Subject: petrol spraying helicopter for small fields

Hello,

We are a small machine shop that builds farm equipment to order, usually one machine for one grower. Our customers have small, wet or terraced plots that a tractor can't enter. They want an unmanned petrol helicopter to spray them. We expect to sell about 60 a year.

It should carry 8 litres, which treats one hectare, and put that out within 10 minutes. One filling of fuel should last 45 minutes. Work goes on in July at 35 °C, among dust, wet leaves and spray mist. Empty, it may weigh 12.5 kg at most, since two people carry it over a ditch. Ready to fly, it must stay below 25 kg, where our customers' licence ends.

It travels in a small van, folded without tools to no more than 1.9 m long, 600 mm wide and 850 mm high. The tank is filled from a can, so its mouth must be at least 80 mm across. Somebody will fill it to the brim: tank and supports must take that at 2 g. Pilots also land hard, so allow for a touchdown at 1 m/s with 8 litres aboard.

One person starts it by hand, with the rotor at rest. If the engine stops in the air, the rotor must be free to run on. The pilot must be able to stop the engine by radio even when the flight electronics have hung. Worn drive parts should come out without taking the whole airframe apart.

Parts and labour should stay under €7,000 per machine. There is money for a few simple moulds, but none for expensive tooling. We have no room for laminating, and one fitter does all the assembly.

Regards,
Workshop manager

---

## What 8 litres asks of the rotor

I budget 9.8 kg empty: 7.5 kg of airframe and 2.3 kg of sprayer. Metal frames and formed shells may raise that to 11.0 kg, an estimate until the first machine is weighed. With 8 kg of spray and 0.8 kg of fuel, I size for 19.8 kg, or 194 N.

The rotor is 1,730 mm across and sweeps 2.35 m². Ideal hover power is 194 × √(194 / (2 × 1.225 × 2.35)) = 1.13 kW. At an efficiency of 60 to 65 %, plus about 0.2 kW for the tail, it needs 1.9 to 2.1 kW. A 1,500 mm rotor would need 15 % more ideal power and use up most of the margin of a 2.5 kW engine.

At 1,500 rpm this is 12.3 to 13.2 N m at the mast. A 32 cc two-stroke gives 2 N m; through 8 to 1, less about 4 % loss, that is 15.3 N m peak. I allow 12 N m for lasting work. A full machine therefore runs slightly over its lasting rating until 0.3 to 1.2 litres are sprayed.

## Where engine, tank and tail drive go

| Choice | Taken | Alternative, and why it loses |
|---|---|---|
| Engine | Upright crank, 75 mm ahead of the mast | A level crank needs a bevel pair as well as the reduction |
| Tank | One, across the machine, centred 7 mm from the mast | 200 mm ahead of the mast, 8 kg gives a 16 N m nose-down moment that vanishes as it empties |
| Tail drive | Toothed belt, twisted a quarter turn inside the boom | A shaft needs a bevel box at each end |
| Structure | Two 2 mm sheet frames, 80 mm apart, with cross webs | A laminated tub needs a trade the shop lacks |

The cost aim decides the structure: flat frames need no tool. Two plates alone are soft sideways, so blocks with legs, a crossed brace, a boom bulkhead and the swashplate bracket close them into a box round the mast.

## Letting the rotor stand still, then run on

Two sprung steel shoes sit 0.15 mm inside a lined bell, clear at idle. They should engage from 4,800 rpm, which a test must confirm. The hand starter then turns the engine alone.

An 11-tooth hardened pinion drives an 88-tooth acetal gear. At 2 N m the tooth force is 2 / 0.00833 = 240 N, or 17 N per mm of the 14 mm face. The gear runs dry, and I treat it as a wearing part. A roller freewheel in its hub is rated at 20.5 N m, above the 15.3 N m peak, and lets the rotor overrun. Firing pulses come on top, so a full-load run must show that it holds, and how long the gear lasts.

The mast is 12 mm hardened shafting in two ball bearings, with a thrust bearing for the lift. A shanked M4 bolt holds the hub. Its shear is 15.3 / 0.012 = 1,275 N per plane, about 100 MPa.

## Holding and steering the blades

The blades are bought carbon, 0.27 kg each. With the centre of mass near 0.46 m, each pulls 0.27 × 0.46 × 157² = 3.1 kN. A needle thrust bearing with 8.3 kN static capacity takes this in each grip. The M5 screw behind it carries the same pull, 3,100 / 14.2 = 218 MPa; its strength class and preload must be set before release. The 5 mm blade bolt sees 3,100 / (2 × 19.6) = 79 MPa in shear and is also the fold hinge.

In the van the rotor stands crosswise, with both blades folded back 142 mm above the tail's fairing, where a jolt would swing them. A foam block, 260 mm wide and 150 mm high, sits astride the fairing 600 mm behind the mast, in a notch 8 mm deep. One hook-and-loop strap, passed under the fairing, ties both blades down onto it and the block to the tail. The block is cut with a knife and stays in the van.

| Axis | Needed | Available |
|---|---|---|
| Swashplate, 3 servos | With 2 N m per blade (estimate) on 36 mm arms, 111 N in all: 0.74 N m each, or 2.2 on one alone | 1.2 N m lasting, 3.5 peak |
| Tail pitch | To be measured | 1.2 N m peak: 60 N at the horn, 67 N at the slider |
| Throttle | To be measured | 0.8 N m peak on a 20 mm horn |

The tail pulleys have 78 and 17 teeth, so the tail rotor turns at 6,880 rpm.

## A tank that may be filled to the brim

The tank holds 11.7 litres, so the worst load is 11.7 × 9.81 × 2 = 230 N, plus about 40 N for the dry sprayer. It hangs from two 10 mm tubes between the landing hoops. Each tube takes two loads of 67 N, 62 mm from the hoops: 67 × 62 / 75 = 55 MPa. Clamps screw into bosses welded on the tank, so no screw pierces its wall.

The hoops are the landing springs: 12 × 0.8 mm steel tube, hardened after bending. The flow meter and the tank's outlet hang about 20 mm above the ground and limit their stroke. Posts pass through rubber bushes and eyes in the rails, with washers behind, so the load stays attached if the rubber fails.

The pump feeds two size 015 nozzles, each 0.6 L/min at 3 bar. The arms fold on clamp levers.

## Leads, fuel and the stop command

Run flat in the air, the battery would leave the machine without steering, so it must land with a fifth in hand. At 11.1 V and 4.2 Ah it then allows 4.2 × 0.8 / 0.75 = 4.5 A for 45 minutes; a 3.3 Ah pack, 74 g lighter, would be flat by then. The pump takes 2.3 A and the logic at most 0.5 A, which leaves 1.7 A for the servos. Their draw has to be measured. The sprayer has its own fuse. A kill switch, worked by the receiver without the flight controller, earths the magneto. Leads are tied to the frame; the nozzle hoses keep slack at the arm hinges.

## Making 60 a year without laminating

| Pieces | Material | Process | What it asks of the shape |
|---|---|---|---|
| Frames, tray | 7075 sheet | Laser | Flat; dowel holes reamed in a jig |
| Bearing blocks, brace, bulkhead, fan shroud | 6061 | Milling | Inside corners for a 6 mm cutter |
| Head parts | 7075 | Milling, turning | Two set-ups where possible |
| Spindle, hoops | 42CrMo4 | Turned and ground; bent | Hardened |
| Mast | Hardened shafting | Faced, drilled, reamed | One diameter |
| Main gear | Acetal | Milled, hobbed | Flat web |
| Tanks | HDPE | Rotomoulding | 2.5 mm walls, rounded edges |
| Canopy, fairing | ASA | Vacuum forming | Halves with 4° draft |
| Pump box, brackets, tees | PA12 | Powder printing | Powder can escape; no tool |
| Tail blades | PA6-GF30 | Injection moulding | One small aluminium tool |

Engine, tuned pipe, main blades, servos, bearings, belt, pump, nozzles and all electronics but the power board are bought.

## One fitter, building on the right frame

The mast and engine are built aside and fixed to the right frame. Dowels set the gear mesh; only then are the engine screws tightened. Brace, bulkhead, fuel tank and electronics follow, and the left frame closes the box. Boom, controls, tail, exhaust and head come next, then landing gear and sprayer. Canopy and blades are last.

To change the gear or freewheel, the fitter draws the mast and lifts the freewheel's sleeve through the pulley. Gear and hub then leave through the left frame's window.

Pinion and clutch liner follow between the frames. Their blocks' dowels stand 6 mm out of the frames, so that pliers can draw them; with flush ones the left frame would have to come off. The fitter unplugs the leads above and pulls the rubber edging off both lead windows. Blocks, pinion and bell then rise 12 mm off the clutch, move 5 mm aft and lift out, 2 mm clear of the tray and 3.5 mm clear of the front pulley.

## Verdict against the request

| Target | Verdict |
|---|---|
| Carry 8 litres | To be tested in cool air: 10 to 16 % spare thrust at peak torque, but over the lasting rating at first, which the larger engine must cure |
| The same at 35 °C | Missed: 12.7 to 13.6 N m needed against about 11.2 lasting and 14.3 peak. Fill 3 litres less: at worst the lasting torque holds 19.8 × (11.2 / 13.6)^(2/3) = 17.4 kg. The full 8 need an engine of about 40 cc (32 × 13.6 / 11.2 = 39, plus its extra weight), with clutch, freewheel, gear, fuel and the room between the frames worked out again |
| Spray out in 10 minutes | Met: 8 / 1.2 = 6.7 minutes at 3 bar; 10 minutes needs only 1.3 bar |
| 45 minutes' fuel | To be tested: 1.08 litres aboard; 2 kW × 0.75 h at 0.5 kg/kWh takes 1.0 litre |
| 12.5 kg empty, 25 kg flying | To be weighed: 11.0 and 19.8 kg expected |
| 1.9 m × 600 × 850 mm | Met: 1,695 × 538 × 742 mm, at the tail rotor's worst angle, if the main blades are set to flat pitch before they are folded |
| Folding without tools | Met for arms and blades; a foam block and a strap hold the folded blades |
| Mouth of 80 mm | Met: 90 mm |
| Brim-full at 2 g | To be tested: 55 MPa in the bars, but the bonded tees and welded bosses need a pull test, and the tank's wall a trial at twice the brim-full load |
| Touchdown at 1 m/s | To be tested: hoops sized for 1.2 m/s where the skids can't slide |
| Rotor at rest at idle | To be tested with the clutch |
| Rotor runs on; radio stop | Met by the freewheel and the separate kill switch |
| Drive parts come out | Met for main gear, freewheel, pinion and clutch liner, with both frames in place; the last two need the gear out first. The tail belt should draw out through the boom once mast and tail shaft are out; to be tried on the first machine |
| Dust, wet leaves and spray mist | To be tested: a roof protects the power board, but the gears run open and the cooling fan has no screen; if either suffers, a cover or screen must be added |
| €7,000 | Not costed; sheet frames, printed nylon, formed shells and a milled shroud serve it. Parts must be priced and the fitter's hours counted before release |
| A few simple moulds, no laminating | Nothing is laminated in the shop. Seven moulds: two for tanks, four for shells, one for tail blades; quotes are needed |
| 60 a year, one fitter | Not shown: the first assembly must be timed |

The thin power margin stays open: the larger engine must be drawn, or the buyer asked whether 5 litres will do on hot days. Frame vibration is the other risk. A two-blade rotor at 25 turns a second shakes the frames at 50 Hz, and I estimate the head's sideways mode at 49 to 57 Hz on the ground and about 70 Hz in flight. A ground run must show whether that is bearable. Before it, the mounts' rubber or the mast's supports must be changed until the mode on the ground stands clear of 50 Hz, shown by a tap test with the rotor at rest.

Not yet in the model that follows:

- Holding up its release: the larger engine, the head's mode on the ground, and the strength class and preload of the spindle's M5 screws
- Still to be drawn: the foam block and strap for the folded blades

design.py (build123d, millimetres) builds the pieces and their assembly, and ends with product, the parts list, where each made piece names the folder of its shop programs. Its other words: bodies: what moves as one, the first standing still; joins: how the copies of a body hold; joints: a tree, each at 0 in the pose drawn; stops: copies that meet at the end of a range; loops: pins that close a linkage; couples: gears, screws, belts and cables; cables: drawn only; order: each copy with the way it comes from, and how far; show: about six seconds of the product at work; yearly: how many are made in a year; spec: the ratings, loads, sizes and flows of such a product; drives: what moves each axis; tools: tool points with their payload; balances: it walks, flies, swims or balances. Part 1 of 5:

FILE: design.py
"""Petrol crop-spraying helicopter, 8 litres. The mast stands at x = 0, the tail points to +x and the left side to -y."""

import math
from bisect import bisect
from functools import cache
from itertools import accumulate

from build123d import *


X, Y, Z = Vector(1, 0, 0), Vector(0, 1, 0), Vector(0, 0, 1)
SIDES = (-1, 1)  # left, right
PITCH = {3: 0.5, 4: 0.7, 5: 0.8, 6: 1.0, 8: 1.25}
CLEAR = {3: 3.4, 4: 4.5, 5: 5.5, 6: 6.6}
PILOT = 2.3  # for 2.9 thread-forming screws in nylon
BOND = 0.3  # play of a bonded tube in its sintered socket
RETAINED = 0.03  # play of a metal seat that is bonded with retaining compound
LEAD_IN = 0.3
GLUE = 0.1  # an epoxy line
CORNER = 3.2  # what a 6 mm cutter leaves inside
PRESS, CUP_PRESS = 0.015, 0.03  # interference in aluminium of a bearing (N7), and of the freewheel's drawn cup (R6)

# Landing gear
GEAR_X, HOOP_SPACING, HOOP_Z, HOOP_D, HOOP_WALL, HOOP_BEND = -7, 260, 280, 12, 0.8, 48
TRACK, LEG_ANGLE = 520, 19
SKID_Z, SKID_D, SKID_WALL, SKID_REAR, SKID_FRONT, SKID_BEND, SKID_RISE, SKID_TOE = 9, 14, 1, 172, -182, 56, 25, 21
TEE_D, BAR_Z, BAR_D, BAR_WALL, BAR_GAP = 18, 200, 10, 1.5, 8
HOOP_XS = (GEAR_X - HOOP_SPACING / 2, GEAR_X + HOOP_SPACING / 2)
CLAMP_SCREW, CLAMP_H, CLAMP_GAP = 9.5, 9, 0.5

# Cradle between the gear and the airframe
POST_Y, POST_D, POST_H, STRAP_T, RISER_D, RISER_H = 72, 12, 26, 3, 14, 22
POST_XS, RISER_XS, MOUNT_XS, TIE_XS, LATCH_X = (HOOP_XS[0] + CLAMP_SCREW, HOOP_XS[1] - CLAMP_SCREW), (-110, 82), (-127, 123), (-153, 147), 58
STRAP_Z = HOOP_Z + CLAMP_H + POST_H
LOWER_RAIL_Z, LOWER_RAIL_T, MOUNT_Z, TIE_Z, MOUNT_L = STRAP_Z + STRAP_T + RISER_H, 6, 362, 347, 20
MOUNT_EYE, MOUNT_PIN, MOUNT_FLANGE, MOUNT_RUBBER, MOUNT_SQUEEZE, MOUNT_WASHER = 12, 7, 16, 3, 0.4, 1.5
UPPER_RAIL_T, UPPER_RAIL_H, UPPER_RAIL_XS = 8, 12, (-75, 25, 75)
RAIL_Y, RAIL_T, RAIL_H, RAIL_ENDS, RAIL_XS = 45, 6, 14, (-134, 108), (-125, -100, -50, 0, 50, 100)

# Frames
FRAME_Y, FRAME_T, FRAME_Z = 40, 2, 382
FRAME_OUT, RAIL_Z = FRAME_Y + FRAME_T, FRAME_Z + RAIL_H / 2
SPACERS = [(-357, 440), (-357, 520), (-110, 596)]
TRAY_Z, TRAY_ENDS, TRAY_TABS, BEARER, BEARER_X, BEARER_SCREW = 532, (-352, -100), (-320, -230), 8, -124, 26
TRIM, TRIM_LIP = 1.5, 4  # rubber edging of the windows for the fuel tank and the leads
CANOPY_POSTS, CANOPY_POST_Y = [(-175, 476), (12, 579)], 89.5
SWITCH_AT, SWITCH_BUSH, KILL_AT, KILL_SIZE = (-4, 478), 12, (2, 432), (32, 20, 12)
WEB_T, WEB_PAD, LEG_XS, LEG_W = 6, 12, (66.5, 48), 4.5  # the cross webs that close the frames into a box round the mast
BRACE_X, BRACE_ZS, BULKHEAD_ZS = -20, (453, 501), (513, 541, 575)
ROD_NOTCH, PIN_D, PIN_L, PIN_GRIP = (-30, -12, 618), 2.5, 8, 6  # room for the swash rods' lock nuts, and the bearing blocks' dowels, which stand out of the frames for pliers to draw them
FUEL_AT, FUEL_BODY, FUEL_BULGE, FUEL_WALL = (-285, 479), (130, 2 * (FRAME_Y - TRIM), 102), (106, 108, 78), 2.5  # 1.08 litres
FUEL_VALVE_AT, FUEL_VALVE_SCREW, FUEL_OPENING, FUEL_NIPPLES = (-260, 543), 10, 28, {"filler": (-3, 6), "vent": (3, 12)}
FUEL_PORTS = {"feed": (5.5, 3.5), "filler": (-5.5, 3.5), "vent": (0, -6.5)}

# Engine and main drive
MODULE, PINION_TEETH, GEAR_TEETH, BACKLASH, GEAR_Z, GEAR_W = 1.5, 11, 88, 0.35, 528, 14
CRANK_X, PINION_SHIFT, GEAR_SHIFT, PINION_NECK = -75, 0.45, 0.07, 14  # the two shifts open the centres from 74.25 to 75
CYLINDER_Z, PORT_X, PORT_Z, PORT_BOLT, EXHAUST_FACE, INTAKE_FACE = 440, -140, 446, 18, 26, 33
ENGINE_BACK, ENGINE_MOUNT_T, ENGINE_BOLTS, ENGINE_MOUNT_ZS, BED_BOLT = -41, 10, [(y, z) for y in (-16, 16) for z in (420, 456)], (410, 438, 466), 12
FAN_Z, FAN_D, FAN_H, FAN_DISH, FAN_BLADES, FAN_PCD, FAN_MAGNET, CRANK_END = 476.5, 70, 11, 5, 8, 37, 26, 17
CLUTCH_Z, CLUTCH_D, CLUTCH_GAP, CLUTCH_T, CLUTCH_PCD, CLUTCH_SPIGOT, CLUTCH_HEAD, BELL_Z = 506, 50, 0.15, 8, 22, 13, 4.2, 505
SPIGOT_L, SPIGOT_PLAY = 2, 0.05
PILOT_D, PILOT_SEAT, PILOT_W, BELL_REGISTER = 5, 10, 4, 10  # an MR105 bearing in the clutch carries the pinion's tip
SHROUD_XS, SHROUD_SCREW_Z, SHROUD_ZS, SHROUD_WALL, SHROUD_HALF, SHROUD_EAR, FAN_GAP = (-134, -32), 480, (474, 493), 1.5, 35, 8, 1.5
HOOD_T, HOOD_BEND, HOOD_EYE, HOOD_FRONT, HOOD_SCREW_X, HOOD_SCREW_Y, SKIRT_END, SKIRT_Z, STANDOFF_D = 1, 1, 56, -111.5, -162, 35.5, -87, 410, 4.2
BLOCK_T, BLOCK_SCREW, MAST_BLOCK_ZS, PINION_BLOCK_ZS = 10, 5, (508, 612), (546, 558)
COLLAR_SCREW = (9, 4.5, 3.8)
MAST_D, MAST_Z, MAST_TOP, GEAR_PCD, GEAR_BORE = 12, 500.5, 716, 38, 30
SLEEVE_D, SLEEVE_ENDS, FREEWHEEL_D, FREEWHEEL_Z, FREEWHEEL_L = 16, (522.5, 572), 22, 522, 26
CROSS_BOLT, CROSS_SHANK, SLIT, SLIT_DEPTH = 4, 21, 1, 18  # the shanked bolts through the mast, and the slits that let them clamp it

# Servos: the standard 40 x 20 case with holes at 48 x 10
SERVO_HOLES, SERVO_LUG, HORN, HORN_Z, HORN_T = [(x, y) for x in (-14, 34) for y in (-5, 5)], 2.5, 20, 13, 3
BALL_D, BALL_HALF, ROD_END_L, ROD_GAP = 7, 4, 17, 8
SERVO_Z, TAIL_SERVO, THROTTLE_SERVO = 592, (88, 480), (-195, 514)
THROTTLE_AT, THROTTLE_ARM = (-128, 54, 478), 15
BRACKET_ZS, BRACKET_PIN_Z, BRACKET_TOP, GUIDE_ZS, GUIDE_SLOT, GUIDE_SLEEVE_L = (578, 617), 606, 611, (633, 668), 5.3, 17.5

# Swashplate and head
SWASH_Z, SWASH_INNER, SWASH_OUTER, SWASH_DROP, SWASH_FOOT = 660, 28, 42, 11, -15
INNER_KEEPER, OUTER_KEEPER = 12.6, 23.5  # radii of the screws whose washers lock the swashplate's bearing in
HUB_Z, HUB_HALF, HUB_T, HUB_FOOT, HUB_BOLT_Z, AZIMUTH, COLLECTIVE = 725, 20.5, 22, 686, 691.5, -13, 8
THRUST_W, THRUST_WASHER, SHIM_T = 4.3, 2, 0.5  # needle thrust bearings
SPINDLE_D, GRIP_IN, GRIP_SEAT, GRIP_FLAT, FORK_IN, FORK_HALF, FORK_GAP, BLADE_BOLT = 8, 21, 53, 10, 63, 14.5, 18, 90
SPINDLE_HALF = GRIP_SEAT + THRUST_W + SHIM_T + 5
PITCH_ARM, PITCH_ARM_SCREWS, FOLLOWER_PIVOT, FOLLOWER_ELBOW, EYE_T = 36, (33, 40), (9, 708), (-31, 696), 4
ROTOR_R, CHORD, NOSE, BLADE_T, CAMBER, ROOT_T, ROOT_FLAT, ROOT_FULL, ROOT_L = 865, 64, 17, 7.7, 1.2, FORK_GAP - 0.1, 28, 66, 110

# Boom and tail; the belt is HTD 3M, 6 wide
BOOM_Z, BOOM_D, BOOM_WALL, BOOM_ENDS, SADDLE_XS, SADDLE_T, SADDLE_ZS, CAP_SCREW = 553, 25, 0.8, (70, 1021), (76, 106), 10, (538, 547), 17
BELT_PITCH, BELT_W, BELT_T, FRONT_TEETH, TAIL_TEETH, PULLEY_BOLT_Z = 3, 6, 1.2, 78, 17, 562.5
PULLEY_FLANGE, PULLEY_HUB, PULLEY_TOP, PULLEY_WINDOW, PULLEY_WINDOW_PCD = 77, 24, 567, 17, 49
FRONT_R, TAIL_R = (teeth * BELT_PITCH / 2 / math.pi - 0.38 for teeth in (FRONT_TEETH, TAIL_TEETH))
IDLER_X, IDLER_TRAVEL, IDLER_R, IDLER_TRACK, IDLER_BAR_Z = 53, 4, 10, 8, BOOM_Z + 6
IDLER_BAR_XS = (IDLER_X - 4.5, IDLER_X + 4.5)
IDLER_Y = TAIL_R + BELT_T + IDLER_R
TAIL_X, TAIL_Y, TAIL_ANGLE, TAIL_PITCH, TAIL_BOLT, TAIL_FORK, TAIL_ROTOR_R, TAIL_CHORD = 1042, 62, 31, 8, 42, 31, 157, 27
TAIL_GRIP_IN, TAIL_SPINDLE, TAIL_GAP, TAIL_CHEEK, TAIL_EYE, TAIL_EYE_T, TAIL_BUSH = 7.5, 25.5, 14, 9.5, 18, 4.5, 7
TAIL_SEAT = TAIL_SPINDLE - 4 - SHIM_T - THRUST_W
TAIL_SHAFT_D, SHAFT_FLAT, PULLEY_GRUB_Y, CASE_HALF, CASE_FRONT, CASE_PEG_X = 6, 2.5, 6.5, 16, 995, 1004
SLIDER_Y, YOKE_Y, TAIL_LUG, TAIL_ARM, CRANK_PIVOT_X, BELLCRANK_Z, BELLCRANK_ARM = 29.5, 44.5, 14.5, 14, 1020, 533.9, 24.5
FORMER_XS, FORMER_L, ANTENNA_X, ANTENNA_Z = (124, 372, 700, 950), 8, 317, 591

# Shells. Rows: x, half width, bottom, top, widest line, fullness under and over it, lean of the upper half
SHELL_WALL, SHELL_DRAFT, CANOPY_REAR, MAST_OPENING, MAST_SLOT = 1.0, 4, 105, 48, 40
GLUE_GAP = 0.18  # in the shells' seams, and under what is bonded to them
SEAM_LAP, SEAM_T, CANOPY_SEAMS, FAIRING_SEAM = 10, 0.5, {"keel": (-475, -165), "ridge": (-475, -163), "crown": (-129, -52)}, (116, 990)  # strips behind the seams
CANOPY = [
    (-495, 4, 472, 480, 476, 2, 2, 0), (-488, 12, 464, 489, 476, 2, 2, 0), (-470, 24, 453, 505, 476, 2.1, 2, 0),
    (-440, 37, 439, 530, 476, 2.2, 2.1, 0.02), (-400, 51, 423, 558, 477, 2.4, 2.2, 0.05), (-350, 65, 407, 587, 479, 2.6, 2.3, 0.08),
    (-300, 77, 395, 613, 482, 2.9, 2.5, 0.11), (-240, 87, 387, 640, 487, 3.4, 2.8, 0.17), (-180, 93, 384, 661, 495, 4.2, 3.2, 0.25),
    (-140, 95, 384, 673, 505, 4.6, 3.6, 0.3), (-115, 95, 384, 682, 515, 4.6, 4.2, 0.35), (-90, 95, 384, 689, 525, 4.6, 5, 0.39),
    (-50, 95, 384, 691, 540, 4.6, 6.5, 0.38), (20, 95, 384, 687, 550, 4.6, 8, 0.34), (120, 95, 384, 677, 550, 4.6, 8, 0.3)]
CANOPY_CUT = [(-160, 370), (-156, 396, 30), (-140, 421, 30), (-131, 493, 42), (-32, 517, 300), (CANOPY_REAR + 25, 530), (CANOPY_REAR + 25, 370)]
VENTS = [[(-246, 3, 2.1), (-169, 3, 2.5), (-166, 31, 2.5)], [(-161, -4.5), (-131, -4.5), (-131, 8, 6), (-161, 22, 4)]]
FAIRING_ENDS, FAIRING_WALL = (114, 1021), 1.2
FAIRING = [
    (100, 42, 481, 587, 545, 3, 3, 0), (300, 37, 486, 584, 547, 2.6, 2.8, 0), (500, 31, 492, 581, 549, 2.4, 2.7, 0),
    (750, 25, 506, 578, 551, 2.4, 2.7, 0), (1040, 20.5, 520, 575, 553, 2.6, 3, 0)]
# Fins: z, leading edge, trailing edge and thickness, at the root and at the tip
UPPER_FIN = [(568, 911, 1012, 16), (617, 962, 1002, 8)]
LOWER_FIN = [(528, 912, 1015, 12), (345, 1037, 1073, 7)]
FIN_WALL = 1.2

# Exhaust: the header leaves the port, turns aft and rises
PIPE_D, PIPE_WALL, PIPE_BEND, PIPE_Y, PIPE_KNEE, PIPE_RISE, HEADER_END, FLANGE_T, BAND_AT, STAY_Z, STAY_D = 20, 1, 30, -75, -55, 10.5, 120, 4, 495, 566, 4
HEAT_SHIELD = [(215, 496, 4), (390, 506, 4), (390, 545, 4), (215, 512, 4)]  # on the fairing behind the pipe

# Sprayer
TANK_L, TANK_W, TANK_TOP, TANK_SHOULDER, TANK_SUMP, SUMP, TANK_R, TANK_WALL = 200, 336, 245, 86, 24, (60, 50), 6, 2.5
FILLER_AT, FILLER_D, CAP_D, CAP_H = (-15, -104), 90, 116, 28
FULL_Z, BOSS_D, BOSS_H, OUTLET_UP = 185.5, 14, 7, 15  # the level of 8 litres, the weld-on bosses, and the outlet's place up the rear slope
PANE_W, PANE_TOP, PANE_SLANT, PANE_T, PANE_LAP, TICK_DEPTH = 96, 216, 72, 3, 8, 0.6
TANK_FRONT, TANK_CLAMP_XS, TANK_CLAMP_SCREWS = GEAR_X - TANK_L / 2, (GEAR_X - 68, GEAR_X + 68), [(x, y) for x in (-12.5, 12.5) for y in (-13, 13)]
BOX_DEPTH, BOX_Y, BOX_Z, BOX_WALL, BOX_SCREWS, BOX_LEADS = 62, (70, 163), (90, 217), 2, [(82, 226), (136, 226), (61, 100)], (140, 153)
BOOT_X, BOOT_H, LEAD_TIE_Y, PUMP_LEAD_D = -134, 19, 113, 5
PUMP_AT, PUMP_SCREWS, STRAINER_L = (-138, 106, 114), [(y, z) for y in (-28, 28) for z in (30, 70)], 40
METER_AT, DRAIN_Y = (-20, -152, 42), -92
ARM_AT, ARM_D, ARM_WALL, ARM_TIP, NOZZLE_Y, TONGUE, TONGUE_PLAY, HOSE_D, HOSE_DROP, HOSE_TIE_Y = (200, 130, 151), 20, 1, 466, 454, 12, 0.3, 8, 18, 251
BOOM_BRACKET_Y, BOOM_BRACKET_ZS = 60, (116, 186)

# Electronics
BATTERY_PAD, BATTERY_H, BATTERY_X, BOARD_X, BOARD_SIZE, BOARD_HOLES, BOARD_LIFT, CONTROLLER_X = 2, 28, -283, -181, (60, 72), [(x, y) for x in (-25.5, 25.5) for y in (-31.5, 31.5)], 6, -124
BOARD_T, ROOF_H, ROOF_T = 1.6, 44, 1
PLUGS = {"battery": (-23.5, 1.5), "switch": (-12, 31.5), "servos": (10, 29), "pump": (23.5, 9), "controller": (24, -11), "meter": (-8.25, -30)}


def sin(degrees):
    return math.sin(math.radians(degrees))


def cos(degrees):
    return math.cos(math.radians(degrees))


def tan(degrees):
    return math.tan(math.radians(degrees))


def on(at, way=Z, along=None):
    """A place whose z axis points along way."""
    way = Vector(way).normalized()
    along = Vector(along or (X if abs(way.X) < 0.9 else Y))
    return Location(Plane(Vector(at), x_dir=along - way * along.dot(way), z_dir=way))


def spot(place, x=0, y=0, z=0):
    return (place * Pos(x, y, z)).position


def axis_of(place, way=Z):
    return spot(place, *way) - place.position


def outline(points):
    """A face through corners (x, y) or (x, y, radius)."""
    corners = []
    for k, point in enumerate(points):
        here, before, after = (Vector(*p[:2]) for p in (point, points[k - 1], points[(k + 1) % len(points)]))
        if len(point) == 2:
            corners.append([here])
            continue
        u, v = (before - here).normalized(), (after - here).normalized()
        half = u.get_angle(v) / 2
        reach = point[2] / tan(half)
        corners.append([here + u * reach, here + (u + v).normalized() * (point[2] / sin(half) - point[2]), here + v * reach])
    edges = [Edge.make_three_point_arc(*c) for c in corners if len(c) == 3]
    edges += [Edge.make_line(a[-1], b[0]) for a, b in zip(corners, corners[1:] + corners[:1]) if (a[-1] - b[0]).length > 1e-6]
    face = Face(Wire(edges))
    return face if face.normal_at().Z > 0 else -face


def oblong(x0, x1, y0, y1, radius=0):
    return outline([(x, y, radius)[: 3 if radius else 2] for x, y in ((x0, y0), (x1, y0), (x1, y1), (x0, y1))])


def hexagon(flats):
    return outline([(flats / 2 / cos(30) * cos(a), flats / 2 / cos(30) * sin(a)) for a in range(0, 360, 60)])


def milled(face):
    """With the cutter's radius in each inside corner."""
    inside = lambda corner: sum(face.is_inside(Vector(corner) + Vector(cos(a), sin(a)) * 0.05) for a in range(4, 360, 10))
    return face.fillet_2d(CORNER, [corner for corner in face.vertices() if inside(corner) > 19])


def strut(start, end, width):
    start, end = Vector(*start), Vector(*end)
    across = Z.cross(end - start).normalized() * (width / 2)
    return outline([tuple(p)[:2] for p in (start - across, end - across, end + across, start + across)])


def turned(profile):
    """Revolves corners (radius, z) about z."""
    revolve(Plane.XZ * outline(profile), Axis.Z)


def pad(face, z0, z1, mode=Mode.ADD):
    extrude(Pos(0, 0, z0) * face, z1 - z0, dir=Z, mode=mode)


def side_pad(face, y0, y1, mode=Mode.ADD):
    """Extrudes a face drawn in x and z."""
    extrude(Pos(0, y0, 0) * (Plane.XZ * face), y1 - y0, dir=Y, mode=mode)


def end_pad(face, x0, x1, mode=Mode.ADD):
    """Extrudes a face drawn in y and z."""
    extrude(Pos(x0, 0, 0) * (Plane.YZ * face), x1 - x0, dir=X, mode=mode)


def block(x0, x1, y0, y1, z0, z1, mode=Mode.ADD):
    pad(oblong(x0, x1, y0, y1), z0, z1, mode)


def boss(d, at, way, length, mode=Mode.ADD):
    add(Solid.make_cylinder(d / 2, length, Plane(Vector(at), z_dir=way)), mode=mode)


def hole(d, at, way, depth):
    boss(d, at, way, depth, Mode.SUBTRACT)


def seat(d, at, way, depth):
    """A bore with a lead-in."""
    hole(d, at, way, depth)
    add(Solid.make_cone(d / 2 + LEAD_IN, d / 2, LEAD_IN, Plane(Vector(at), z_dir=way)), mode=Mode.SUBTRACT)


def tapped(size, at, way, depth):
    """A blind thread, drilled four pitches deeper."""
    hole(size, at, way, depth)
    hole(round(size - PITCH[size], 1), at, way, depth + 4 * PITCH[size])


def rounded_box(size, radius):
    box = Solid.make_box(*size, Plane(-0.5 * Vector(size)))
    return box.fillet(radius, box.edges())


def bent(start, heading, toward, moves):
    """The centre line of a bent tube. Moves: a length to feed, (angle, radius) to bend, or [angle] to turn the tube."""
    at, heading, toward, edges = Vector(start), Vector(heading), Vector(toward), []
    for move in moves:
        if isinstance(move, list):
            toward = toward * cos(move[0]) + heading.cross(toward) * sin(move[0])
        elif isinstance(move, tuple):
            angle, radius = move
            arc = [at + heading * (radius * sin(a)) + toward * (radius * (1 - cos(a))) for a in (0, angle / 2, angle)]
            edges.append(Edge.make_three_point_arc(*arc))
            at, heading, toward = arc[-1], heading * cos(angle) + toward * sin(angle), toward * cos(angle) - heading * sin(angle)
        else:
            edges.append(Edge.make_line(at, at + heading * move))
            at += heading * move
    return Wire(edges)


def bent_tube(d, wall, path):
    with BuildPart() as tube:
        with BuildSketch(Plane(path @ 0, z_dir=path % 0)):
            Circle(d / 2)
            Circle(d / 2 - wall, mode=Mode.SUBTRACT)
        sweep(path=path)
    return tube.part


def ring(bore, outside, length, edge=0):
    """A tube, bush or washer that stands on z = 0."""
    a, b = bore / 2, outside / 2
    with BuildPart() as piece:
        turned([(a, 0), (b - edge, 0), (b, edge), (b, length - edge), (b - edge, length), (a, length)] if edge else [(a, 0), (b, 0), (b, length), (a, length)])
    return piece.part


def pillar(d, length, size, depth=9):
    """A round spacer, tapped at both ends."""
    with BuildPart() as piece:
        add(ring(0, d, length, LEAD_IN))
        tapped(size, (0, 0, 0), Z, depth)
        tapped(size, (0, 0, length), -Z, depth)
    return piece.part


def leg(x, side, z):
    """The place at height z on a leg: its z axis runs up the leg."""
    return on((x, side * (TRACK / 2 - (z - SKID_Z) * tan(LEG_ANGLE)), z), (0, -side * sin(LEG_ANGLE), cos(LEG_ANGLE)))


HEAD = Pos(0, 0, HUB_Z) * Rot(0, 0, AZIMUTH)
TAIL = on((TAIL_X, TAIL_Y, BOOM_Z), Y, (cos(TAIL_ANGLE), 0, -sin(TAIL_ANGLE)))
PIPE = on((PIPE_KNEE, PIPE_Y, PORT_Z), (cos(PIPE_RISE), 0, sin(PIPE_RISE)), Z)
PUSHROD = (Vector(TAIL_SERVO[0], FRAME_OUT + SERVO_LUG - HORN_Z - HORN_T - BALL_HALF, TAIL_SERVO[1] + HORN), Vector(CRANK_PIVOT_X, SLIDER_Y - BELLCRANK_ARM, BELLCRANK_Z - BALL_HALF))
BAR_Y = leg(0, 1, BAR_Z).position.Y
FRONT_FUNNEL, FUNNEL = (math.degrees(math.atan2(TANK_SHOULDER - TANK_SUMP, (top - low) / 2)) for top, low in zip((TANK_L, TANK_W), SUMP))
FILLER_BORE = FILLER_D + 0.2


def on_funnel(x, y):
    """A place on the left slope of the tank's bottom, with z pointing out."""
    return on((x, y, TANK_SHOULDER - (y + TANK_W / 2) * tan(FUNNEL)), (0, -sin(FUNNEL), -cos(FUNNEL)))


def on_frame(side, x, z, lift=0):
    """A place on a frame's outer face, with z pointing out."""
    return on((x, side * (FRAME_OUT + lift), z), Y * side)


# The left and right swash servos, the rear one, the tail servo and the throttle servo; z is the output and x runs along the case
SWASH_BALLS = [Vector(SWASH_OUTER * cos(a), SWASH_OUTER * sin(a), SWASH_Z - SWASH_DROP) for a in (-120, 120, 0)]
SERVOS = [
    *[on((SWASH_BALLS[0].X - HORN, side * (FRAME_OUT + SERVO_LUG), SERVO_Z), Y * -side, -Z) for side in SIDES],
    on((SWASH_OUTER + BALL_HALF + HORN_T + HORN_Z, HORN, SERVO_Z), -X, -Y),
    on((TAIL_SERVO[0], FRAME_OUT + SERVO_LUG, TAIL_SERVO[1]), -Y, -X),
    on((THROTTLE_SERVO[0], FRAME_OUT, THROTTLE_SERVO[1]), Y, X)]
HORNS = [on(servo.position, axis_of(servo), way) for servo, way in zip(SERVOS, (X, X, -Y, Z, -Z))]
BRACKET_X = SERVOS[2].position.X - SERVO_LUG - WEB_T / 2
BLOCK_PINS = [(x, z + BLOCK_T / 2) for x, zs in ((0, MAST_BLOCK_ZS), (CRANK_X, PINION_BLOCK_ZS)) for z in zs]
BLOCK_HOLES = [(x + dx, z) for x, z in BLOCK_PINS for dx in (-BLOCK_SCREW, BLOCK_SCREW)]
FRAME_PINS = BLOCK_PINS + [(BRACKET_X, BRACKET_PIN_Z)]
FRAME_SCREWS = {
    "mast": BLOCK_HOLES[:4] + [(x, z) for x, (_, z) in zip(LEG_XS, BLOCK_PINS)],
    "engine": BLOCK_HOLES[4:] + [(x, SHROUD_SCREW_Z) for x in (*SHROUD_XS, HOOD_SCREW_X)],
    "idlers": [(x, IDLER_BAR_Z + 4) for x in IDLER_BAR_XS],
    "webs": [(SADDLE_XS[0], z) for z in BULKHEAD_ZS] + [(SADDLE_XS[1], z) for z in SADDLE_ZS] + [(BRACE_X, z) for z in BRACE_ZS] + SPACERS,
    "tray": [(BEARER_X, TRAY_Z - BEARER / 2)],
    "bracket": [(BRACKET_X, z) for z in BRACKET_ZS]}
FRAME_HOLES = [at for holes in FRAME_SCREWS.values() for at in holes]
FUEL_VALVE_HOLES = [(FUEL_VALVE_AT[0] + side * FUEL_VALVE_SCREW, FUEL_VALVE_AT[1]) for side in SIDES]
ENGINE_HOLES = [(ENGINE_BACK + ENGINE_MOUNT_T / 2, z) for z in ENGINE_MOUNT_ZS]


# ---------------------------------------------------------------- Landing gear and cradle

SKID_PATH = ((SKID_REAR, 0, 0), -X, Z, [SKID_REAR - SKID_FRONT, (SKID_RISE, SKID_BEND), SKID_TOE])
HOOP_TANGENT = HOOP_BEND * tan((90 - LEG_ANGLE) / 2)
HOOP_LEG = (HOOP_Z - SKID_Z) / cos(LEG_ANGLE) - SKID_Z - HOOP_TANGENT
HOOP_PATH = (spot(leg(0, -1, SKID_Z), z=SKID_Z) - Z * HOOP_Z, axis_of(leg(0, -1, 0)), axis_of(leg(0, -1, 0), Y),
             [HOOP_LEG, (90 - LEG_ANGLE, HOOP_BEND), 2 * (leg(0, 1, HOOP_Z).position.Y - HOOP_TANGENT), (90 - LEG_ANGLE, HOOP_BEND), HOOP_LEG])


def make_skid():
    return bent_tube(SKID_D, SKID_WALL, bent(*SKID_PATH))


def make_hoop():
    """A spring: tempered to 40 HRC, the pair takes a touchdown with a full tank at 1.2 m/s, or 1.7 where the skids can slide apart."""
    return bent_tube(HOOP_D, HOOP_WALL, bent(*HOOP_PATH))


def make_skid_tee():
    with BuildPart() as tee:
        boss(TEE_D, (-13, 0, 0), X, 26)
        pad(oblong(-10, 10, -8.5, 8.5, 4), 0, 31)
        seat(SKID_D + BOND, (-13, 0, 0), X, 26)
        seat(HOOP_D + BOND, (0, 0, 31), -Z, 31 - SKID_Z)
    return tee.part


def make_bar_tee():
    with BuildPart() as tee:
        pad(oblong(-9, 9, -9, 9, 5), -10, 10)
        boss(16, (0, 0, 0), X, 28)
        seat(HOOP_D + BOND, (0, 0, 10), -Z, 20)
        seat(BAR_D + BOND, (28, 0, 0), -X, 28 - BAR_GAP)
    return tee.part


def make_tank_bar():
    return ring(BAR_D - 2 * BAR_WALL, BAR_D, HOOP_SPACING - 2 * BAR_GAP)


def make_hoop_clamp(tap=False):
    """Half of a clamp; the lower half has one hole tapped. The tube lies along z."""
    with BuildPart() as clamp:
        pad(outline([(-14, CLAMP_GAP), (14, CLAMP_GAP), (14, CLAMP_H, 1.5), (-14, CLAMP_H, 1.5)]), -5, 5)
        hole(HOOP_D, (0, 0, -5), Z, 10)
        for x, d in ((-CLAMP_SCREW, CLEAR[3]), (CLAMP_SCREW, 3 if tap else CLEAR[3])):
            hole(d, (x, CLAMP_H, 0), -Y, CLAMP_H)
    return clamp.part


def make_damper_post():
    with BuildPart() as post:
        add(pillar(POST_D, POST_H, 3, 8))
        for z in range(4, POST_H - 4, 4):
            add(Pos(0, 0, z) * ring(POST_D - 2, POST_D + 1, 2), mode=Mode.SUBTRACT)
    return post.part


def make_carrier_strap():
    with BuildPart() as strap:
        with BuildSketch():
            add(oblong(POST_XS[0] - 12, POST_XS[1] + 18, -8, 8, 4))
            with Locations(*[(x, 0) for x in (*POST_XS, LATCH_X)]):
                Circle(CLEAR[3] / 2, mode=Mode.SUBTRACT)
            with Locations(*[(x, 0) for x in RISER_XS]):
                Circle(CLEAR[4] / 2, mode=Mode.SUBTRACT)
        extrude(amount=STRAP_T)
    return strap.part


def make_strap_stop():
    return ring(CLEAR[3], 10, 7, 0.5)


def make_riser():
    return ring(CLEAR[4], RISER_D, RISER_H, 0.5)


def make_lower_rail():
    """Lies in x and z, with its underside on z = 0."""
    ear, top = MOUNT_Z - LOWER_RAIL_Z, 14
    with BuildPart() as rail:
        ears = [p for x in MOUNT_XS[::-1] for p in ((x + 19, top, 4), (x, ear + 13, 8), (x - 19, top, 4))]
        side_pad(outline([(-181, 0, 1), (158, 0, 1), (158, top, 6), *ears, (-166, top, 6), (-181, 4, 1)]), -LOWER_RAIL_T / 2, LOWER_RAIL_T / 2)
        for x, z in [(x, ear) for x in MOUNT_XS] + [(x, TIE_Z - LOWER_RAIL_Z) for x in TIE_XS]:
            hole(CLEAR[4], (x, -5, z), Y, 10)
        for x in RISER_XS:
            tapped(4, (x, 0, 0), Z, 8)
    return rail.part


def make_tie_rod():
    return pillar(8, 2 * POST_Y - LOWER_RAIL_T, 4, 10)


def make_upper_rail():
    """Lies in x and z, with its top on z = 0."""
    low, eye = -UPPER_RAIL_H, MOUNT_Z - FRAME_Z
    with BuildPart() as rail:
        lugs = [p for x in MOUNT_XS for p in ((x - 20, low, 4), (x, eye - 13, 8), (x + 20, low, 4))]
        side_pad(outline([(-183, 0, 1), (-176, low, 2), *lugs, (156, low, 2), (160, -6, 2), (160, 0, 1)]), -UPPER_RAIL_T / 2, UPPER_RAIL_T / 2)
        for x in MOUNT_XS:
            hole(MOUNT_EYE, (x, -5, eye), Y, 10)
        for x in UPPER_RAIL_XS:
            hole(CLEAR[3], (x, 0, 0), -Z, UPPER_RAIL_H)
    return rail.part


MOUNT_SEAT = MOUNT_RUBBER - MOUNT_SQUEEZE


def make_mount_post():
    """Its pin passes through the rubber bushes and the upper rail's eye, so the load stays captive if the rubber fails"""
    end, pin, r = -UPPER_RAIL_T - MOUNT_SEAT, MOUNT_PIN / 2, 7.5
    with BuildPart() as post:
        turned([(0, end), (pin - 0.5, end), (pin, end + 0.5), (pin, MOUNT_SEAT), (r, MOUNT_SEAT), (r, MOUNT_L - 0.5), (r - 0.5, MOUNT_L), (0, MOUNT_L)])
        tapped(4, (0, 0, end), Z, 10)
        tapped(4, (0, 0, MOUNT_L), -Z, 8)
    return post.part


def make_frame_rail():
    with BuildPart() as rail:
        block(*RAIL_ENDS, -RAIL_T / 2, RAIL_T / 2, 0, RAIL_H)
        for x in RAIL_XS:
            hole(CLEAR[3], (x, -5, RAIL_H / 2), Y, 10)
        for x in UPPER_RAIL_XS:
            tapped(3, (x, 0, 0), Z, 9)
    return rail.part


# ---------------------------------------------------------------- Frames


def frame_servos(side):
    return [SERVOS[0]] if side < 0 else [SERVOS[1], *SERVOS[3:]]


def fuel_window():
    (x, z), length, height = FUEL_AT, FUEL_BULGE[0] / 2 + TRIM, FUEL_BULGE[2] / 2 + TRIM
    return oblong(x - length, x + length, z - height, z + height, 12 + TRIM)


def lead_window():
    return outline([(-146, 546, 4), (-92, 546, 6), (-92, 574, 6), (-62, 574, 6), (-62, 606, 6), (-92, 602, 10), (-104, 584, 10), (-124, 584, 10), (-146, 564, 6)])


def make_side_frame(side):
    """Lies flat: its y is the aircraft's z."""
    front, rear, floor = ROD_NOTCH
    scroll = [(-46, 470, 3), (-38, 473, 2), (-38, 497, 6), (-48, 518, 8), (-104, 518, 8), (-127, 497, 6), (-127, 472, 3)]  # for the fan's scroll and its air
    with BuildPart() as frame:
        with BuildSketch():
            add(outline([(-140, FRAME_Z, 6), (106, FRAME_Z, 2), (106, 396, 2), (99, 400, 4), (123, 452, 10), (123, 468, 8), (112, 480, 8), (112, 600, 12), (90, 630, 8),
                         (rear, 630, 2), (rear, floor, 4), (front, floor, 4), (front, 628.5, 2), (-100, 612, 20), (-160, 566, 30), (-340, 546, 20), (-364, 532, 8), (-364, 430, 8), (-215, 414, 30), (-198, 398, 20), (-158, 398, 10)]))
            windows = [
                outline([(-198, 408, 8), (-56, 403, 5), (-46, 414, 8), *(scroll if side > 0 else [(-46, 472, 6)]), (-160, 472, 6), (-168, 464, 6), (-198, 464, 8)]),  # engine
                outline([(12, 410, 7), (72, 408, 7), (90, 448, 7), (40, 450, 10)]),
                Pos(IDLER_X, IDLER_BAR_Z + 4) * SlotCenterToCenter(IDLER_BAR_XS[1] - IDLER_BAR_XS[0] + 2 * IDLER_TRAVEL, CLEAR[3], mode=Mode.PRIVATE).face(),  # sets the belt's tension
                oblong(-58, 58, GEAR_Z - 3, GEAR_Z + GEAR_W + 3, 3),  # main gear
                oblong(-27.5, -14.5, SERVO_Z - 14, SERVO_Z + 14, 5),  # servo ball
                oblong(22, 46, 574, 606, 8),
                lead_window(), fuel_window(),
                *[oblong(x - 10.3, x + 10.3, TRAY_Z - 0.15, TRAY_Z + FRAME_T + 0.15) for x in TRAY_TABS]]
            if side < 0:  # with the mast drawn and the freewheel's sleeve lifted, the main gear and its hub come out on this side
                windows += [oblong(-69, 69, GEAR_Z - 3, GEAR_Z + GEAR_W + 3, 3), oblong(-27, 27, FREEWHEEL_Z - 2, FREEWHEEL_Z + FREEWHEEL_L + 2, 3)]
                windows.append(oblong(-104, -48, 482, 518, 8))  # cooling air
            for servo in frame_servos(side):
                windows.append(outline([(p.X, p.Z) for p in (spot(servo, x, y) for x, y in ((-10.3, -10.3), (30.3, -10.3), (30.3, 10.3), (-10.3, 10.3)))]))
            for horn in (HORNS[0],) if side < 0 else (HORNS[1], HORNS[3]):
                windows.append(outline([(p.X, p.Z) for p in (spot(horn, x, y) for x, y in ((0, -6.5), (HORN + 5, -6.5), (HORN + 5, 6.5), (0, 6.5)))]))
            windows.append(Pos(*SWITCH_AT) * Face(Wire.make_circle(SWITCH_BUSH / 2 + 0.2 if side > 0 else 5)))
            add(windows, mode=Mode.SUBTRACT)
            with Locations(*FRAME_HOLES, *CANOPY_POSTS, *FUEL_VALVE_HOLES * (side > 0), *[(x, RAIL_Z) for x in RAIL_XS]):
                Circle(CLEAR[3] / 2, mode=Mode.SUBTRACT)
            with Locations(*FRAME_PINS):
                Circle(PIN_D / 2, mode=Mode.SUBTRACT)
            with Locations(*ENGINE_HOLES):
                Circle(CLEAR[4] / 2, mode=Mode.SUBTRACT)
            with Locations(*[(p.X, p.Z) for servo in frame_servos(side) for p in (spot(servo, *h) for h in SERVO_HOLES)]):
                Circle(CLEAR[3] / 2, mode=Mode.SUBTRACT)
        extrude(amount=FRAME_T)
    return frame.part


def make_tray():
    with BuildPart() as tray:
        with BuildSketch():
            add(oblong(*TRAY_ENDS, -FRAME_Y + 0.3, FRAME_Y - 0.3, 3))
            add([oblong(x - 10, x + 10, -FRAME_OUT, FRAME_OUT) for x in TRAY_TABS])
            add([oblong(BATTERY_X - 11, BATTERY_X + 11, y - 1.5, y + 1.5, 1) for y in (-22.5, 22.5)], mode=Mode.SUBTRACT)
            add([oblong(x - 18, x + 18, -14, 14, 6) for x in (BATTERY_X - 42, BATTERY_X + 42, BOARD_X)], mode=Mode.SUBTRACT)
            with Locations(*[(BOARD_X + x, y) for x, y in BOARD_HOLES], *[(BEARER_X, side * BEARER_SCREW) for side in SIDES]):
                Circle(CLEAR[3] / 2, mode=Mode.SUBTRACT)
        extrude(amount=FRAME_T)
    return tray.part


def make_tray_bearer():
    """Holds the tray fast under the flight controller"""
    with BuildPart() as bearer:
        block(-BEARER / 2, BEARER / 2, -FRAME_Y, FRAME_Y, -BEARER, 0)
        for side in SIDES:
            hole(3, (0, side * BEARER_SCREW, 0), -Z, BEARER)
            tapped(3, (0, side * FRAME_Y, -BEARER / 2), Y * -side, 8)
    return bearer.part


def make_roof():
    """Keeps what falls through the canopy's vents off the power board and the flight controller"""
    with BuildPart() as roof:
        with BuildSketch():
            half = [(-44, 48, 8), (40, 48, 6), (46, 36, 6), (79, 36, 6)]
            add(outline(half + [(x, -y, r) for x, y, r in half[::-1]]))
            with Locations(*BOARD_HOLES):
                Circle(CLEAR[3] / 2, mode=Mode.SUBTRACT)
        extrude(amount=ROOF_T)
    return roof.part


def make_roof_post():
    return pillar(6, ROOF_H, 3)


def make_nut_plate():
    """Bonded behind the frame under a servo's lug, so that the servo is changed from outside"""
    with BuildPart() as plate:
        pad(oblong(-3.2, 3.2, -8.5, 8.5, 1.5), 0, 3)
        for _, y in SERVO_HOLES[:2]:
            hole(3, (0, y, 0), Z, 3)
    return plate.part


def make_frame_spacer():
    return pillar(6, 2 * FRAME_Y, 3)


def make_canopy_post():
    return pillar(8, CANOPY_POST_Y - FRAME_OUT, 3)


def make_bearing_block(legs=0, thrust=False):
    """Takes a 6901 bearing from above. The mast's blocks have two legs, which lead the rotor's side force aft to the cross webs, and the lower one takes the 51101 thrust bearing from below"""
    with BuildPart() as piece:
        with BuildSketch(mode=Mode.PRIVATE) as plan:
            Circle(17)
            half = [(9, -FRAME_Y), (9, -28, 4), (5, -23, 3.5), (5, 23, 3.5), (9, 28, 4), (9, FRAME_Y)]
            add(outline(half + [(-p[0], *p[1:]) for p in half[::-1]]))
            for side in SIDES if legs else ():
                add([strut((0, 0), (legs, side * (FRAME_Y - 9.5)), LEG_W), oblong(legs - 3.5, legs + 3.5, side * (FRAME_Y - WEB_PAD), side * FRAME_Y)])
        pad(milled(plan.sketch.face()), 0, BLOCK_T)
        seat(24 - PRESS, (0, 0, BLOCK_T), -Z, 6)
        if thrust:
            seat(26 - PRESS, (0, 0, 0), Z, 1.5)
        hole(21, (0, 0, 0), Z, BLOCK_T)
        for side in SIDES:
            hole(PIN_D, (0, side * FRAME_Y, BLOCK_T / 2), Y * -side, PIN_L)
            for x in (-BLOCK_SCREW, BLOCK_SCREW, legs)[:3 if legs else 2]:
                tapped(3, (x, side * FRAME_Y, BLOCK_T / 2), Y * -side, 8)
    return piece.part


def make_frame_brace():
    """A cross between the mast's lower block and the engine mount. Lies flat: its x is the aircraft's y and its y the aircraft's z"""
    reach = FRAME_Y - WEB_PAD / 2
    with BuildPart() as brace:
        with BuildSketch(mode=Mode.PRIVATE) as plan:
            add([strut((-side * reach, BRACE_ZS[0]), (side * reach, BRACE_ZS[1]), LEG_W) for side in SIDES])
            add([oblong(side * (FRAME_Y - WEB_PAD), side * FRAME_Y, z - 3.5, z + 3.5) for side in SIDES for z in BRACE_ZS])
        pad(milled(plan.sketch.face()), -WEB_T / 2, WEB_T / 2)
        for side in SIDES:
            for z in BRACE_ZS:
                tapped(3, (side * FRAME_Y, z, 0), X * -side, 8)
    return brace.part


def make_engine_mount():
    """Lies flat: its x is the aircraft's y and its y the aircraft's z"""
    low, middle, high = ENGINE_MOUNT_ZS
    with BuildPart() as mount:
        notches = [p for a, b in ((low, middle), (middle, high)) for p in ((FRAME_Y, a + 5), (24, a + 5, 4.5), (24, b - 5, 4.5), (FRAME_Y, b - 5))]
        half = [(FRAME_Y, low - 5), *notches, (FRAME_Y, high + 5)]
        pad(outline(half + [(-p[0], *p[1:]) for p in half[::-1]]), 0, ENGINE_MOUNT_T)
        pad(oblong(-9, 9, low + 3, high - 3, 5), 0, ENGINE_MOUNT_T, Mode.SUBTRACT)
        for y, z in ENGINE_BOLTS:
            hole(CLEAR[5], (y, z, 0), Z, ENGINE_MOUNT_T)
        for side in SIDES:
            for z in ENGINE_MOUNT_ZS:
                tapped(4, (side * FRAME_Y, z, ENGINE_MOUNT_T / 2), X * -side, 10)
    return mount.part


def make_engine_bed():
    with BuildPart() as bed:
        block(-6, 6, -FRAME_Y, FRAME_Y, 0, RAIL_H)
        for side in SIDES:
            hole(CLEAR[5], (0, side * BED_BOLT, 0), Z, RAIL_H)
            hole(9, (0, side * BED_BOLT, 0), Z, 5.5)
            tapped(3, (0, side * FRAME_Y, RAIL_H / 2), Y * -side, 9)
    return bed.part


def fuel_tank_skin(inset=0.0):
    body, bulge = (rounded_box([v - 2 * inset for v in size], radius - inset) for size, radius in ((FUEL_BODY, 8), (FUEL_BULGE, 12)))
    skin = body.fuse(bulge)
    if inset:  # an even wall leaves a round inside each step
        skin = skin.fillet(inset, [e for e in skin.edges() if abs(abs(e.center().Y) - FUEL_BODY[1] / 2 + inset) < 0.01 and abs(e.center().X) < FUEL_BULGE[0] / 2 and abs(e.center().Z) < FUEL_BULGE[2] / 2])
    return skin


def make_fuel_tank():
    with BuildPart() as tank:
        add(fuel_tank_skin())
        add(fuel_tank_skin(FUEL_WALL), mode=Mode.SUBTRACT)
        hole(20, (25, FUEL_BULGE[1] / 2, 10), -Y, 6)
    return tank.part


# ---------------------------------------------------------------- Engine dress and main drive


def make_fan_hub():
    top, step, register = CLUTCH_Z - FAN_Z, CRANK_END + 0.5, CLUTCH_SPIGOT / 2
    with BuildPart() as hub:
        turned([(5.3, 0), (21.7, 0), (22, 0.3), (22, 4), (14.98, 4), (14.98, top - 0.5), (14.48, top), (register + 0.3, top), (register, top - 0.3), (register, step), (5, step), (5, 0.3)])
        block(0, 6.2, -1.5, 1.5, 0, step, Mode.SUBTRACT)  # DIN 6885 keyway, 3 wide
        for a in range(45, 360, 90):
            hole(3, (FAN_PCD / 2 * cos(a), FAN_PCD / 2 * sin(a), 4), -Z, 4)
        for side in SIDES:
            tapped(4, (0, side * CLUTCH_PCD / 2, top), -Z, 10)
    return hub.part


def make_crank_washer():
    return ring(CLEAR[6], CLUTCH_SPIGOT - 0.4, 3, LEAD_IN)


def make_fan():
    """Dished round the hub's flange, which leaves a wide way in under the clutch bell."""
    disc = 2.5 - FAN_DISH
    with BuildPart() as fan:
        turned([(15.1, 0), (22.3, 0), (22.3, -FAN_DISH), (FAN_D / 2, -FAN_DISH), (FAN_D / 2, disc), (28, disc), (23, 3), (15.1, 3)])
        vane = outline([(23.5, 0), (29, 1.2, 14), (34, 6), (32.6, 7.5), (28, 3.1, 12), (23.2, 2)])
        for k in range(FAN_BLADES):
            pad(Rot(0, 0, 10 + k * 360 / FAN_BLADES) * vane, disc, FAN_H)
        for a in range(45, 360, 90):
            hole(CLEAR[3], (FAN_PCD / 2 * cos(a), FAN_PCD / 2 * sin(a), 0), Z, 3)
        for side in SIDES:
            hole(4.3, (0, side * FAN_MAGNET, -FAN_DISH), Z, 2)
    return fan.part


SHROUD_ENDS = (SHROUD_XS[0] - CRANK_X - SHROUD_EAR / 2, SHROUD_XS[1] - CRANK_X + SHROUD_EAR / 2)
HOOD_SIDE_END = SHROUD_ENDS[0] - 1.5
HOOD_SCREWS = [(x - CRANK_X, side * HOOD_SCREW_Y) for x in SHROUD_XS for side in SIDES]
HOOD_FOLDS = (HOOD_FRONT + HOOD_BEND, SHROUD_HALF - HOOD_BEND, SHROUD_ZS[1] - HOOD_BEND)  # where the bends leave the roof in x and y, and meet the flanges in z


def scroll_room():
    half, left = SHROUD_HALF, FRAME_Y - SHROUD_WALL
    return outline([(HOOD_FRONT, -half), (-44, -half, 30), (-24, -left, 30), (46, -left, left), (46, 54, 46), (-20, 54, 40), (-44, half, 15), (HOOD_FRONT, half)])


def shroud_plan():
    """The scroll's outside, with an ear to each frame at both ends."""
    front, back = SHROUD_ENDS
    with BuildSketch(mode=Mode.PRIVATE) as plan:
        add(Face(scroll_room().outer_wire().offset_2d(SHROUD_WALL)) & oblong(front, back, -60, 60))
        add([oblong(front, 0, -FRAME_Y, FRAME_Y), oblong(back - SHROUD_EAR, back + 1, -FRAME_Y, FRAME_Y), oblong(0, back, 0, FRAME_Y)])
    return milled(plan.sketch.face())


def make_fan_shroud():
    """The fan's scroll, open to the front."""
    (low, high), front, ear = SHROUD_ZS, SHROUD_ENDS[0], FRAME_Y - 9
    with BuildPart() as shroud:
        pad(shroud_plan(), low, high)
        with BuildSketch(mode=Mode.PRIVATE) as room:
            add(scroll_room() & oblong(front + SHROUD_EAR, 60, -60, 60))
            add(oblong(front - 10, 0, -ear, ear))
            fillet(vertices().filter_by(lambda v: abs(v.X - front - SHROUD_EAR) < 0.01 and abs(v.Y) > ear + 1), CORNER)
        pad(room.sketch.face(), low + SHROUD_WALL, high, Mode.SUBTRACT)
        pad(oblong(front - 10, front + 13, -ear, ear, 6.5), low, high, Mode.SUBTRACT)  # down to the fins
        hole(FAN_D + 2 * FAN_GAP, (0, 0, low), Z, SHROUD_WALL)
        for side in SIDES:
            hole(3, (SHROUD_XS[0] - CRANK_X, side * FRAME_Y, SHROUD_SCREW_Z), Y * -side, FRAME_Y - ear)
            tapped(3, (SHROUD_XS[1] - CRANK_X, side * FRAME_Y, SHROUD_SCREW_Z), Y * -side, 7)
        for at in HOOD_SCREWS:
            tapped(3, (*at, high), -Z, 6)
    return shroud.part

def hood_roof():
    x, y, _ = HOOD_FOLDS
    with BuildSketch(mode=Mode.PRIVATE) as roof:
        add(shroud_plan() & oblong(SHROUD_ENDS[0], 60, 0.5 - FRAME_Y, 60))
        add(oblong(SHROUD_ENDS[0], SHROUD_ENDS[0] + 2 * SHROUD_EAR, FRAME_Y - 0.5, 60), mode=Mode.SUBTRACT)
        add(oblong(36, 60, FRAME_Y - 0.5, 60), mode=Mode.SUBTRACT)
        add(oblong(x, 0, -y, y))
        Circle(HOOD_EYE / 2, mode=Mode.SUBTRACT)
        with Locations(*HOOD_SCREWS):
            Circle(CLEAR[3] / 2, mode=Mode.SUBTRACT)
    return roof.sketch.face()


def hood_side():
    """A flange with its skirt, drawn in x and z."""
    (x, _, z), front, back, low = HOOD_FOLDS, HOOD_FRONT - HOOD_T, HOOD_SIDE_END, SHROUD_ZS[0] - 1
    side = outline([(x, z), (x, z - 1.5), (front, z - 1.5), (front, SKIRT_Z, 2), (SKIRT_END, SKIRT_Z, 2), (SKIRT_END, low, 4), (back, low, 2), (back, z)])
    return (side - Pos(HOOD_SCREW_X - CRANK_X, SHROUD_SCREW_Z) * Face(Wire.make_circle(STANDOFF_D / 2))).face()


def hood_front():
    """Drawn in y and z, with a notch for the sparking plug."""
    (_, y, z), wide = HOOD_FOLDS, SHROUD_HALF - 0.5
    half = [(y, z), (y, z - 1.5), (wide, z - 1.5), (wide, SKIRT_Z, 2), (14, SKIRT_Z, 2), (14, CYLINDER_Z - 4, 8)]
    return outline(half + [(-p[0], *p[1:]) for p in half[::-1]])


def make_cylinder_hood():
    """Closes the scroll, lets the air in under the clutch bell, and leads it down between skirts that stand 2 from the fins and the head."""
    (x, y, z), high, out = HOOD_FOLDS, SHROUD_ZS[1], HOOD_BEND + HOOD_T
    bend = lambda at, way: (Pos(at, z) * Face(Wire.make_circle(out), [Wire.make_circle(HOOD_BEND)]) & oblong(at, at + way * out, z, z + out)).face()
    with BuildPart() as hood:
        pad(hood_roof(), high, high + HOOD_T)
        side_pad(bend(x, -1), -y, y)
        end_pad(hood_front(), HOOD_FRONT - HOOD_T, HOOD_FRONT)
        for side, inner in zip(SIDES, (-SHROUD_HALF - HOOD_T, SHROUD_HALF)):
            end_pad(bend(side * y, side), x, HOOD_SIDE_END)
            side_pad(hood_side(), inner, inner + HOOD_T)
    return hood.part


def clutch_slots():
    return [Rot(0, 0, turn) * oblong(6.8, 10.2, -20.5, 30, 1.65) for turn in (0, 180)]


def make_clutch():
    """Two shoes on sprung necks: clear of the liner at idle, they fly out against it from 4800 rpm."""
    with BuildPart() as clutch:
        with BuildSketch():
            Circle(CLUTCH_D / 2 - CLUTCH_GAP)
            add(clutch_slots(), mode=Mode.SUBTRACT)
        extrude(amount=CLUTCH_T)
        boss(CLUTCH_SPIGOT - SPIGOT_PLAY, (0, 0, 0), -Z, SPIGOT_L)
        hole(PILOT_SEAT - 1.5, (0, 0, -SPIGOT_L), Z, CLUTCH_T + SPIGOT_L)
        seat(PILOT_SEAT + RETAINED, (0, 0, CLUTCH_T), -Z, PILOT_W)
        for side in SIDES:
            hole(CLEAR[4], (0, side * CLUTCH_PCD / 2, 0), Z, CLUTCH_T)
            hole(8, (0, side * CLUTCH_PCD / 2, CLUTCH_T), -Z, CLUTCH_HEAD)
    return clutch.part


def make_clutch_bell():
    """Centred on the pinion's register; the drive tightens it on the right-hand thread."""
    r = BELL_REGISTER / 2
    with BuildPart() as bell:
        turned([(26.53, 0.3), (26.83, 0), (27.7, 0), (28, 0.3), (28, 11.5), (27.5, 12), (8, 12), (8, 20.5), (7.5, 21), (r + LEAD_IN, 21), (r, 21 - LEAD_IN), (r, 16), (4, 16), (4, 10), (26.53, 10)])
        for a in range(0, 360, 60):
            hole(8, (17 * cos(a), 17 * sin(a), 10), Z, 2)
    return bell.part


def make_clutch_liner():
    return ring(CLUTCH_D, 53, 10)


def teeth_face(teeth, shift, backlash):
    """An involute wheel of 20 degrees pressure angle, with a tooth on +x."""
    pitch = MODULE * teeth / 2
    base, tip, root = pitch * cos(20), pitch + MODULE * (1 + shift), pitch - MODULE * (1.25 - shift)
    involute = lambda r: math.degrees(math.tan(a := math.acos(min(base / r, 1))) - a)
    half = lambda r: math.degrees((MODULE * (math.pi / 2 + 2 * shift * tan(20)) - backlash) / 2 / pitch) + involute(pitch) - involute(r)
    at = lambda r, a: Vector(r * cos(a), r * sin(a))
    foot, step, edges = max(base, root + 0.4 * MODULE), 360 / teeth, []
    for k in range(teeth):
        for side in SIDES:
            edges.append(Edge.make_three_point_arc(*[at(r, k * step + side * half(r)) for r in (foot, (foot + tip) / 2, tip)]))
        edges.append(Edge.make_three_point_arc(*[at(tip, k * step + side * half(tip)) for side in (-1, 0, 1)]))
        edges.append(Edge.make_three_point_arc(at(foot, k * step + half(foot)), at(root, (k + 0.5) * step), at(foot, (k + 1) * step - half(foot))))
    return Face(Wire(edges))


PINION_FACE, PINION_TOP = (-1, GEAR_W + 1), PINION_BLOCK_ZS[1] + BLOCK_T - GEAR_Z


def pinion_profile():
    shoulder, tip, pilot, register = PINION_BLOCK_ZS[0] - GEAR_Z, CLUTCH_Z + CLUTCH_T - PILOT_W - 1 - GEAR_Z, PILOT_D / 2 - 0.005, BELL_REGISTER / 2 - 0.01
    return [(0, tip), (pilot - 0.5, tip), (pilot, tip + 0.5), (pilot, -13), (3.2, -13), (4, -12.2), (4, -5), (register - 0.3, -5), (register, -4.7), (register, -2),
            (PINION_NECK / 2, -2), (PINION_NECK / 2, shoulder), (6, shoulder), (6, PINION_TOP - 0.8), (5.7, PINION_TOP - 0.5), (4, PINION_TOP - 0.5), (4, PINION_TOP + 13.2), (3.2, PINION_TOP + 14), (0, PINION_TOP + 14)]


def make_pinion():
    with BuildPart() as pinion:
        turned(pinion_profile())
        pad(teeth_face(PINION_TEETH, PINION_SHIFT, 0), *PINION_FACE)
    return pinion.part


def make_pinion_washer():
    return ring(8.4, 15, 3)


def make_pinion_spacer():
    return ring(12.1, 15, PINION_BLOCK_ZS[1] - PINION_BLOCK_ZS[0] + BLOCK_T - 12)


def make_main_gear():
    with BuildPart() as gear:
        pad(teeth_face(GEAR_TEETH, GEAR_SHIFT, BACKLASH), 0, GEAR_W)
        hole(114, (0, 0, 6), Z, GEAR_W)
        seat(GEAR_BORE, (0, 0, 6), -Z, 6)
        for a in range(0, 360, 45):
            hole(22, (40 * cos(a), 40 * sin(a), 0), Z, 6)
        for a in range(0, 360, 60):
            hole(CLEAR[3], (GEAR_PCD / 2 * cos(a), GEAR_PCD / 2 * sin(a), 0), Z, 6)
    return gear.part


def make_gear_hub():
    seat_z, top, bore, register = GEAR_Z - FREEWHEEL_Z, FREEWHEEL_L - 0.5, (FREEWHEEL_D - CUP_PRESS) / 2, GEAR_BORE / 2 - 0.03
    with BuildPart() as hub:
        turned([(bore, 0), (23.7, 0), (24, 0.3), (24, seat_z), (register, seat_z), (register, top - 0.5), (register - 0.5, top), (bore + 0.3, top), (bore, top - 0.3)])
        for a in range(0, 360, 60):
            hole(3, (GEAR_PCD / 2 * cos(a), GEAR_PCD / 2 * sin(a), seat_z), -Z, seat_z)
    return hub.part


def sleeve_profile(stock=0.0):
    length, bore, track, tip = SLEEVE_ENDS[1] - SLEEVE_ENDS[0], MAST_D / 2 - stock, SLEEVE_D / 2 + stock, SLEEVE_D / 2 - 0.5
    return [(bore, 0), (tip, 0), (track, 0.5 + stock), (track, length - 0.5 - stock), (tip, length), (bore, length)]


def make_freewheel_sleeve(slit=True):
    """The hardened track of the freewheel's rollers. One shanked bolt passes through it, the front pulley and the mast, and draws its slit end onto the mast.
    With the mast out it lifts through the pulley, and frees the main gear."""
    length = SLEEVE_ENDS[1] - SLEEVE_ENDS[0]
    with BuildPart() as sleeve:
        turned(sleeve_profile())
        hole(CROSS_BOLT, (0, -SLEEVE_D, PULLEY_BOLT_Z - SLEEVE_ENDS[0]), Y, 2 * SLEEVE_D)
        if slit:
            block(-SLEEVE_D, SLEEVE_D, -SLIT / 2, SLIT / 2, length - SLIT_DEPTH, length, Mode.SUBTRACT)
    return sleeve.part


def make_freewheel_washer():
    """Lies on the lower bearing's inner ring, and carries the main gear."""
    bore, high = MAST_D / 2 + 0.05, FREEWHEEL_Z - MAST_BLOCK_ZS[0] - BLOCK_T
    return revolved([(bore, 0), (7.5, 0), (7.5, 0.5), (9.5, 0.5), (9.5, high - LEAD_IN), (9.5 - LEAD_IN, high), (bore, high)])


def make_mast():
    with BuildPart() as mast:
        add(ring(0, MAST_D, MAST_TOP - MAST_Z, 0.5))
        tapped(6, (0, 0, 0), Z, 15)
        for z in (PULLEY_BOLT_Z, HUB_BOLT_Z):
            hole(CROSS_BOLT, (0, -7, z - MAST_Z), Y, 14)
    return mast.part


def make_mast_washer():
    return ring(CLEAR[6], 20, 3, LEAD_IN)


def pulley_face(teeth, radius):
    """HTD 3M grooves, 2.1 wide and 1.25 deep."""
    at = lambda r, a: Vector(r * cos(a), r * sin(a))
    step, mouth, neck, edges = 360 / teeth, math.degrees(1.05 / radius), math.degrees(0.9 / (radius - 0.45)), []
    for a in (k * step for k in range(teeth)):
        edges.append(Edge.make_line(at(radius, a - mouth), at(radius - 0.45, a - neck)))
        edges.append(Edge.make_three_point_arc(at(radius - 0.45, a - neck), at(radius - 1.25, a), at(radius - 0.45, a + neck)))
        edges.append(Edge.make_line(at(radius - 0.45, a + neck), at(radius, a + mouth)))
        edges.append(Edge.make_three_point_arc(at(radius, a + mouth), at(radius, a + step / 2), at(radius, a + step - mouth)))
    return Face(Wire(edges))
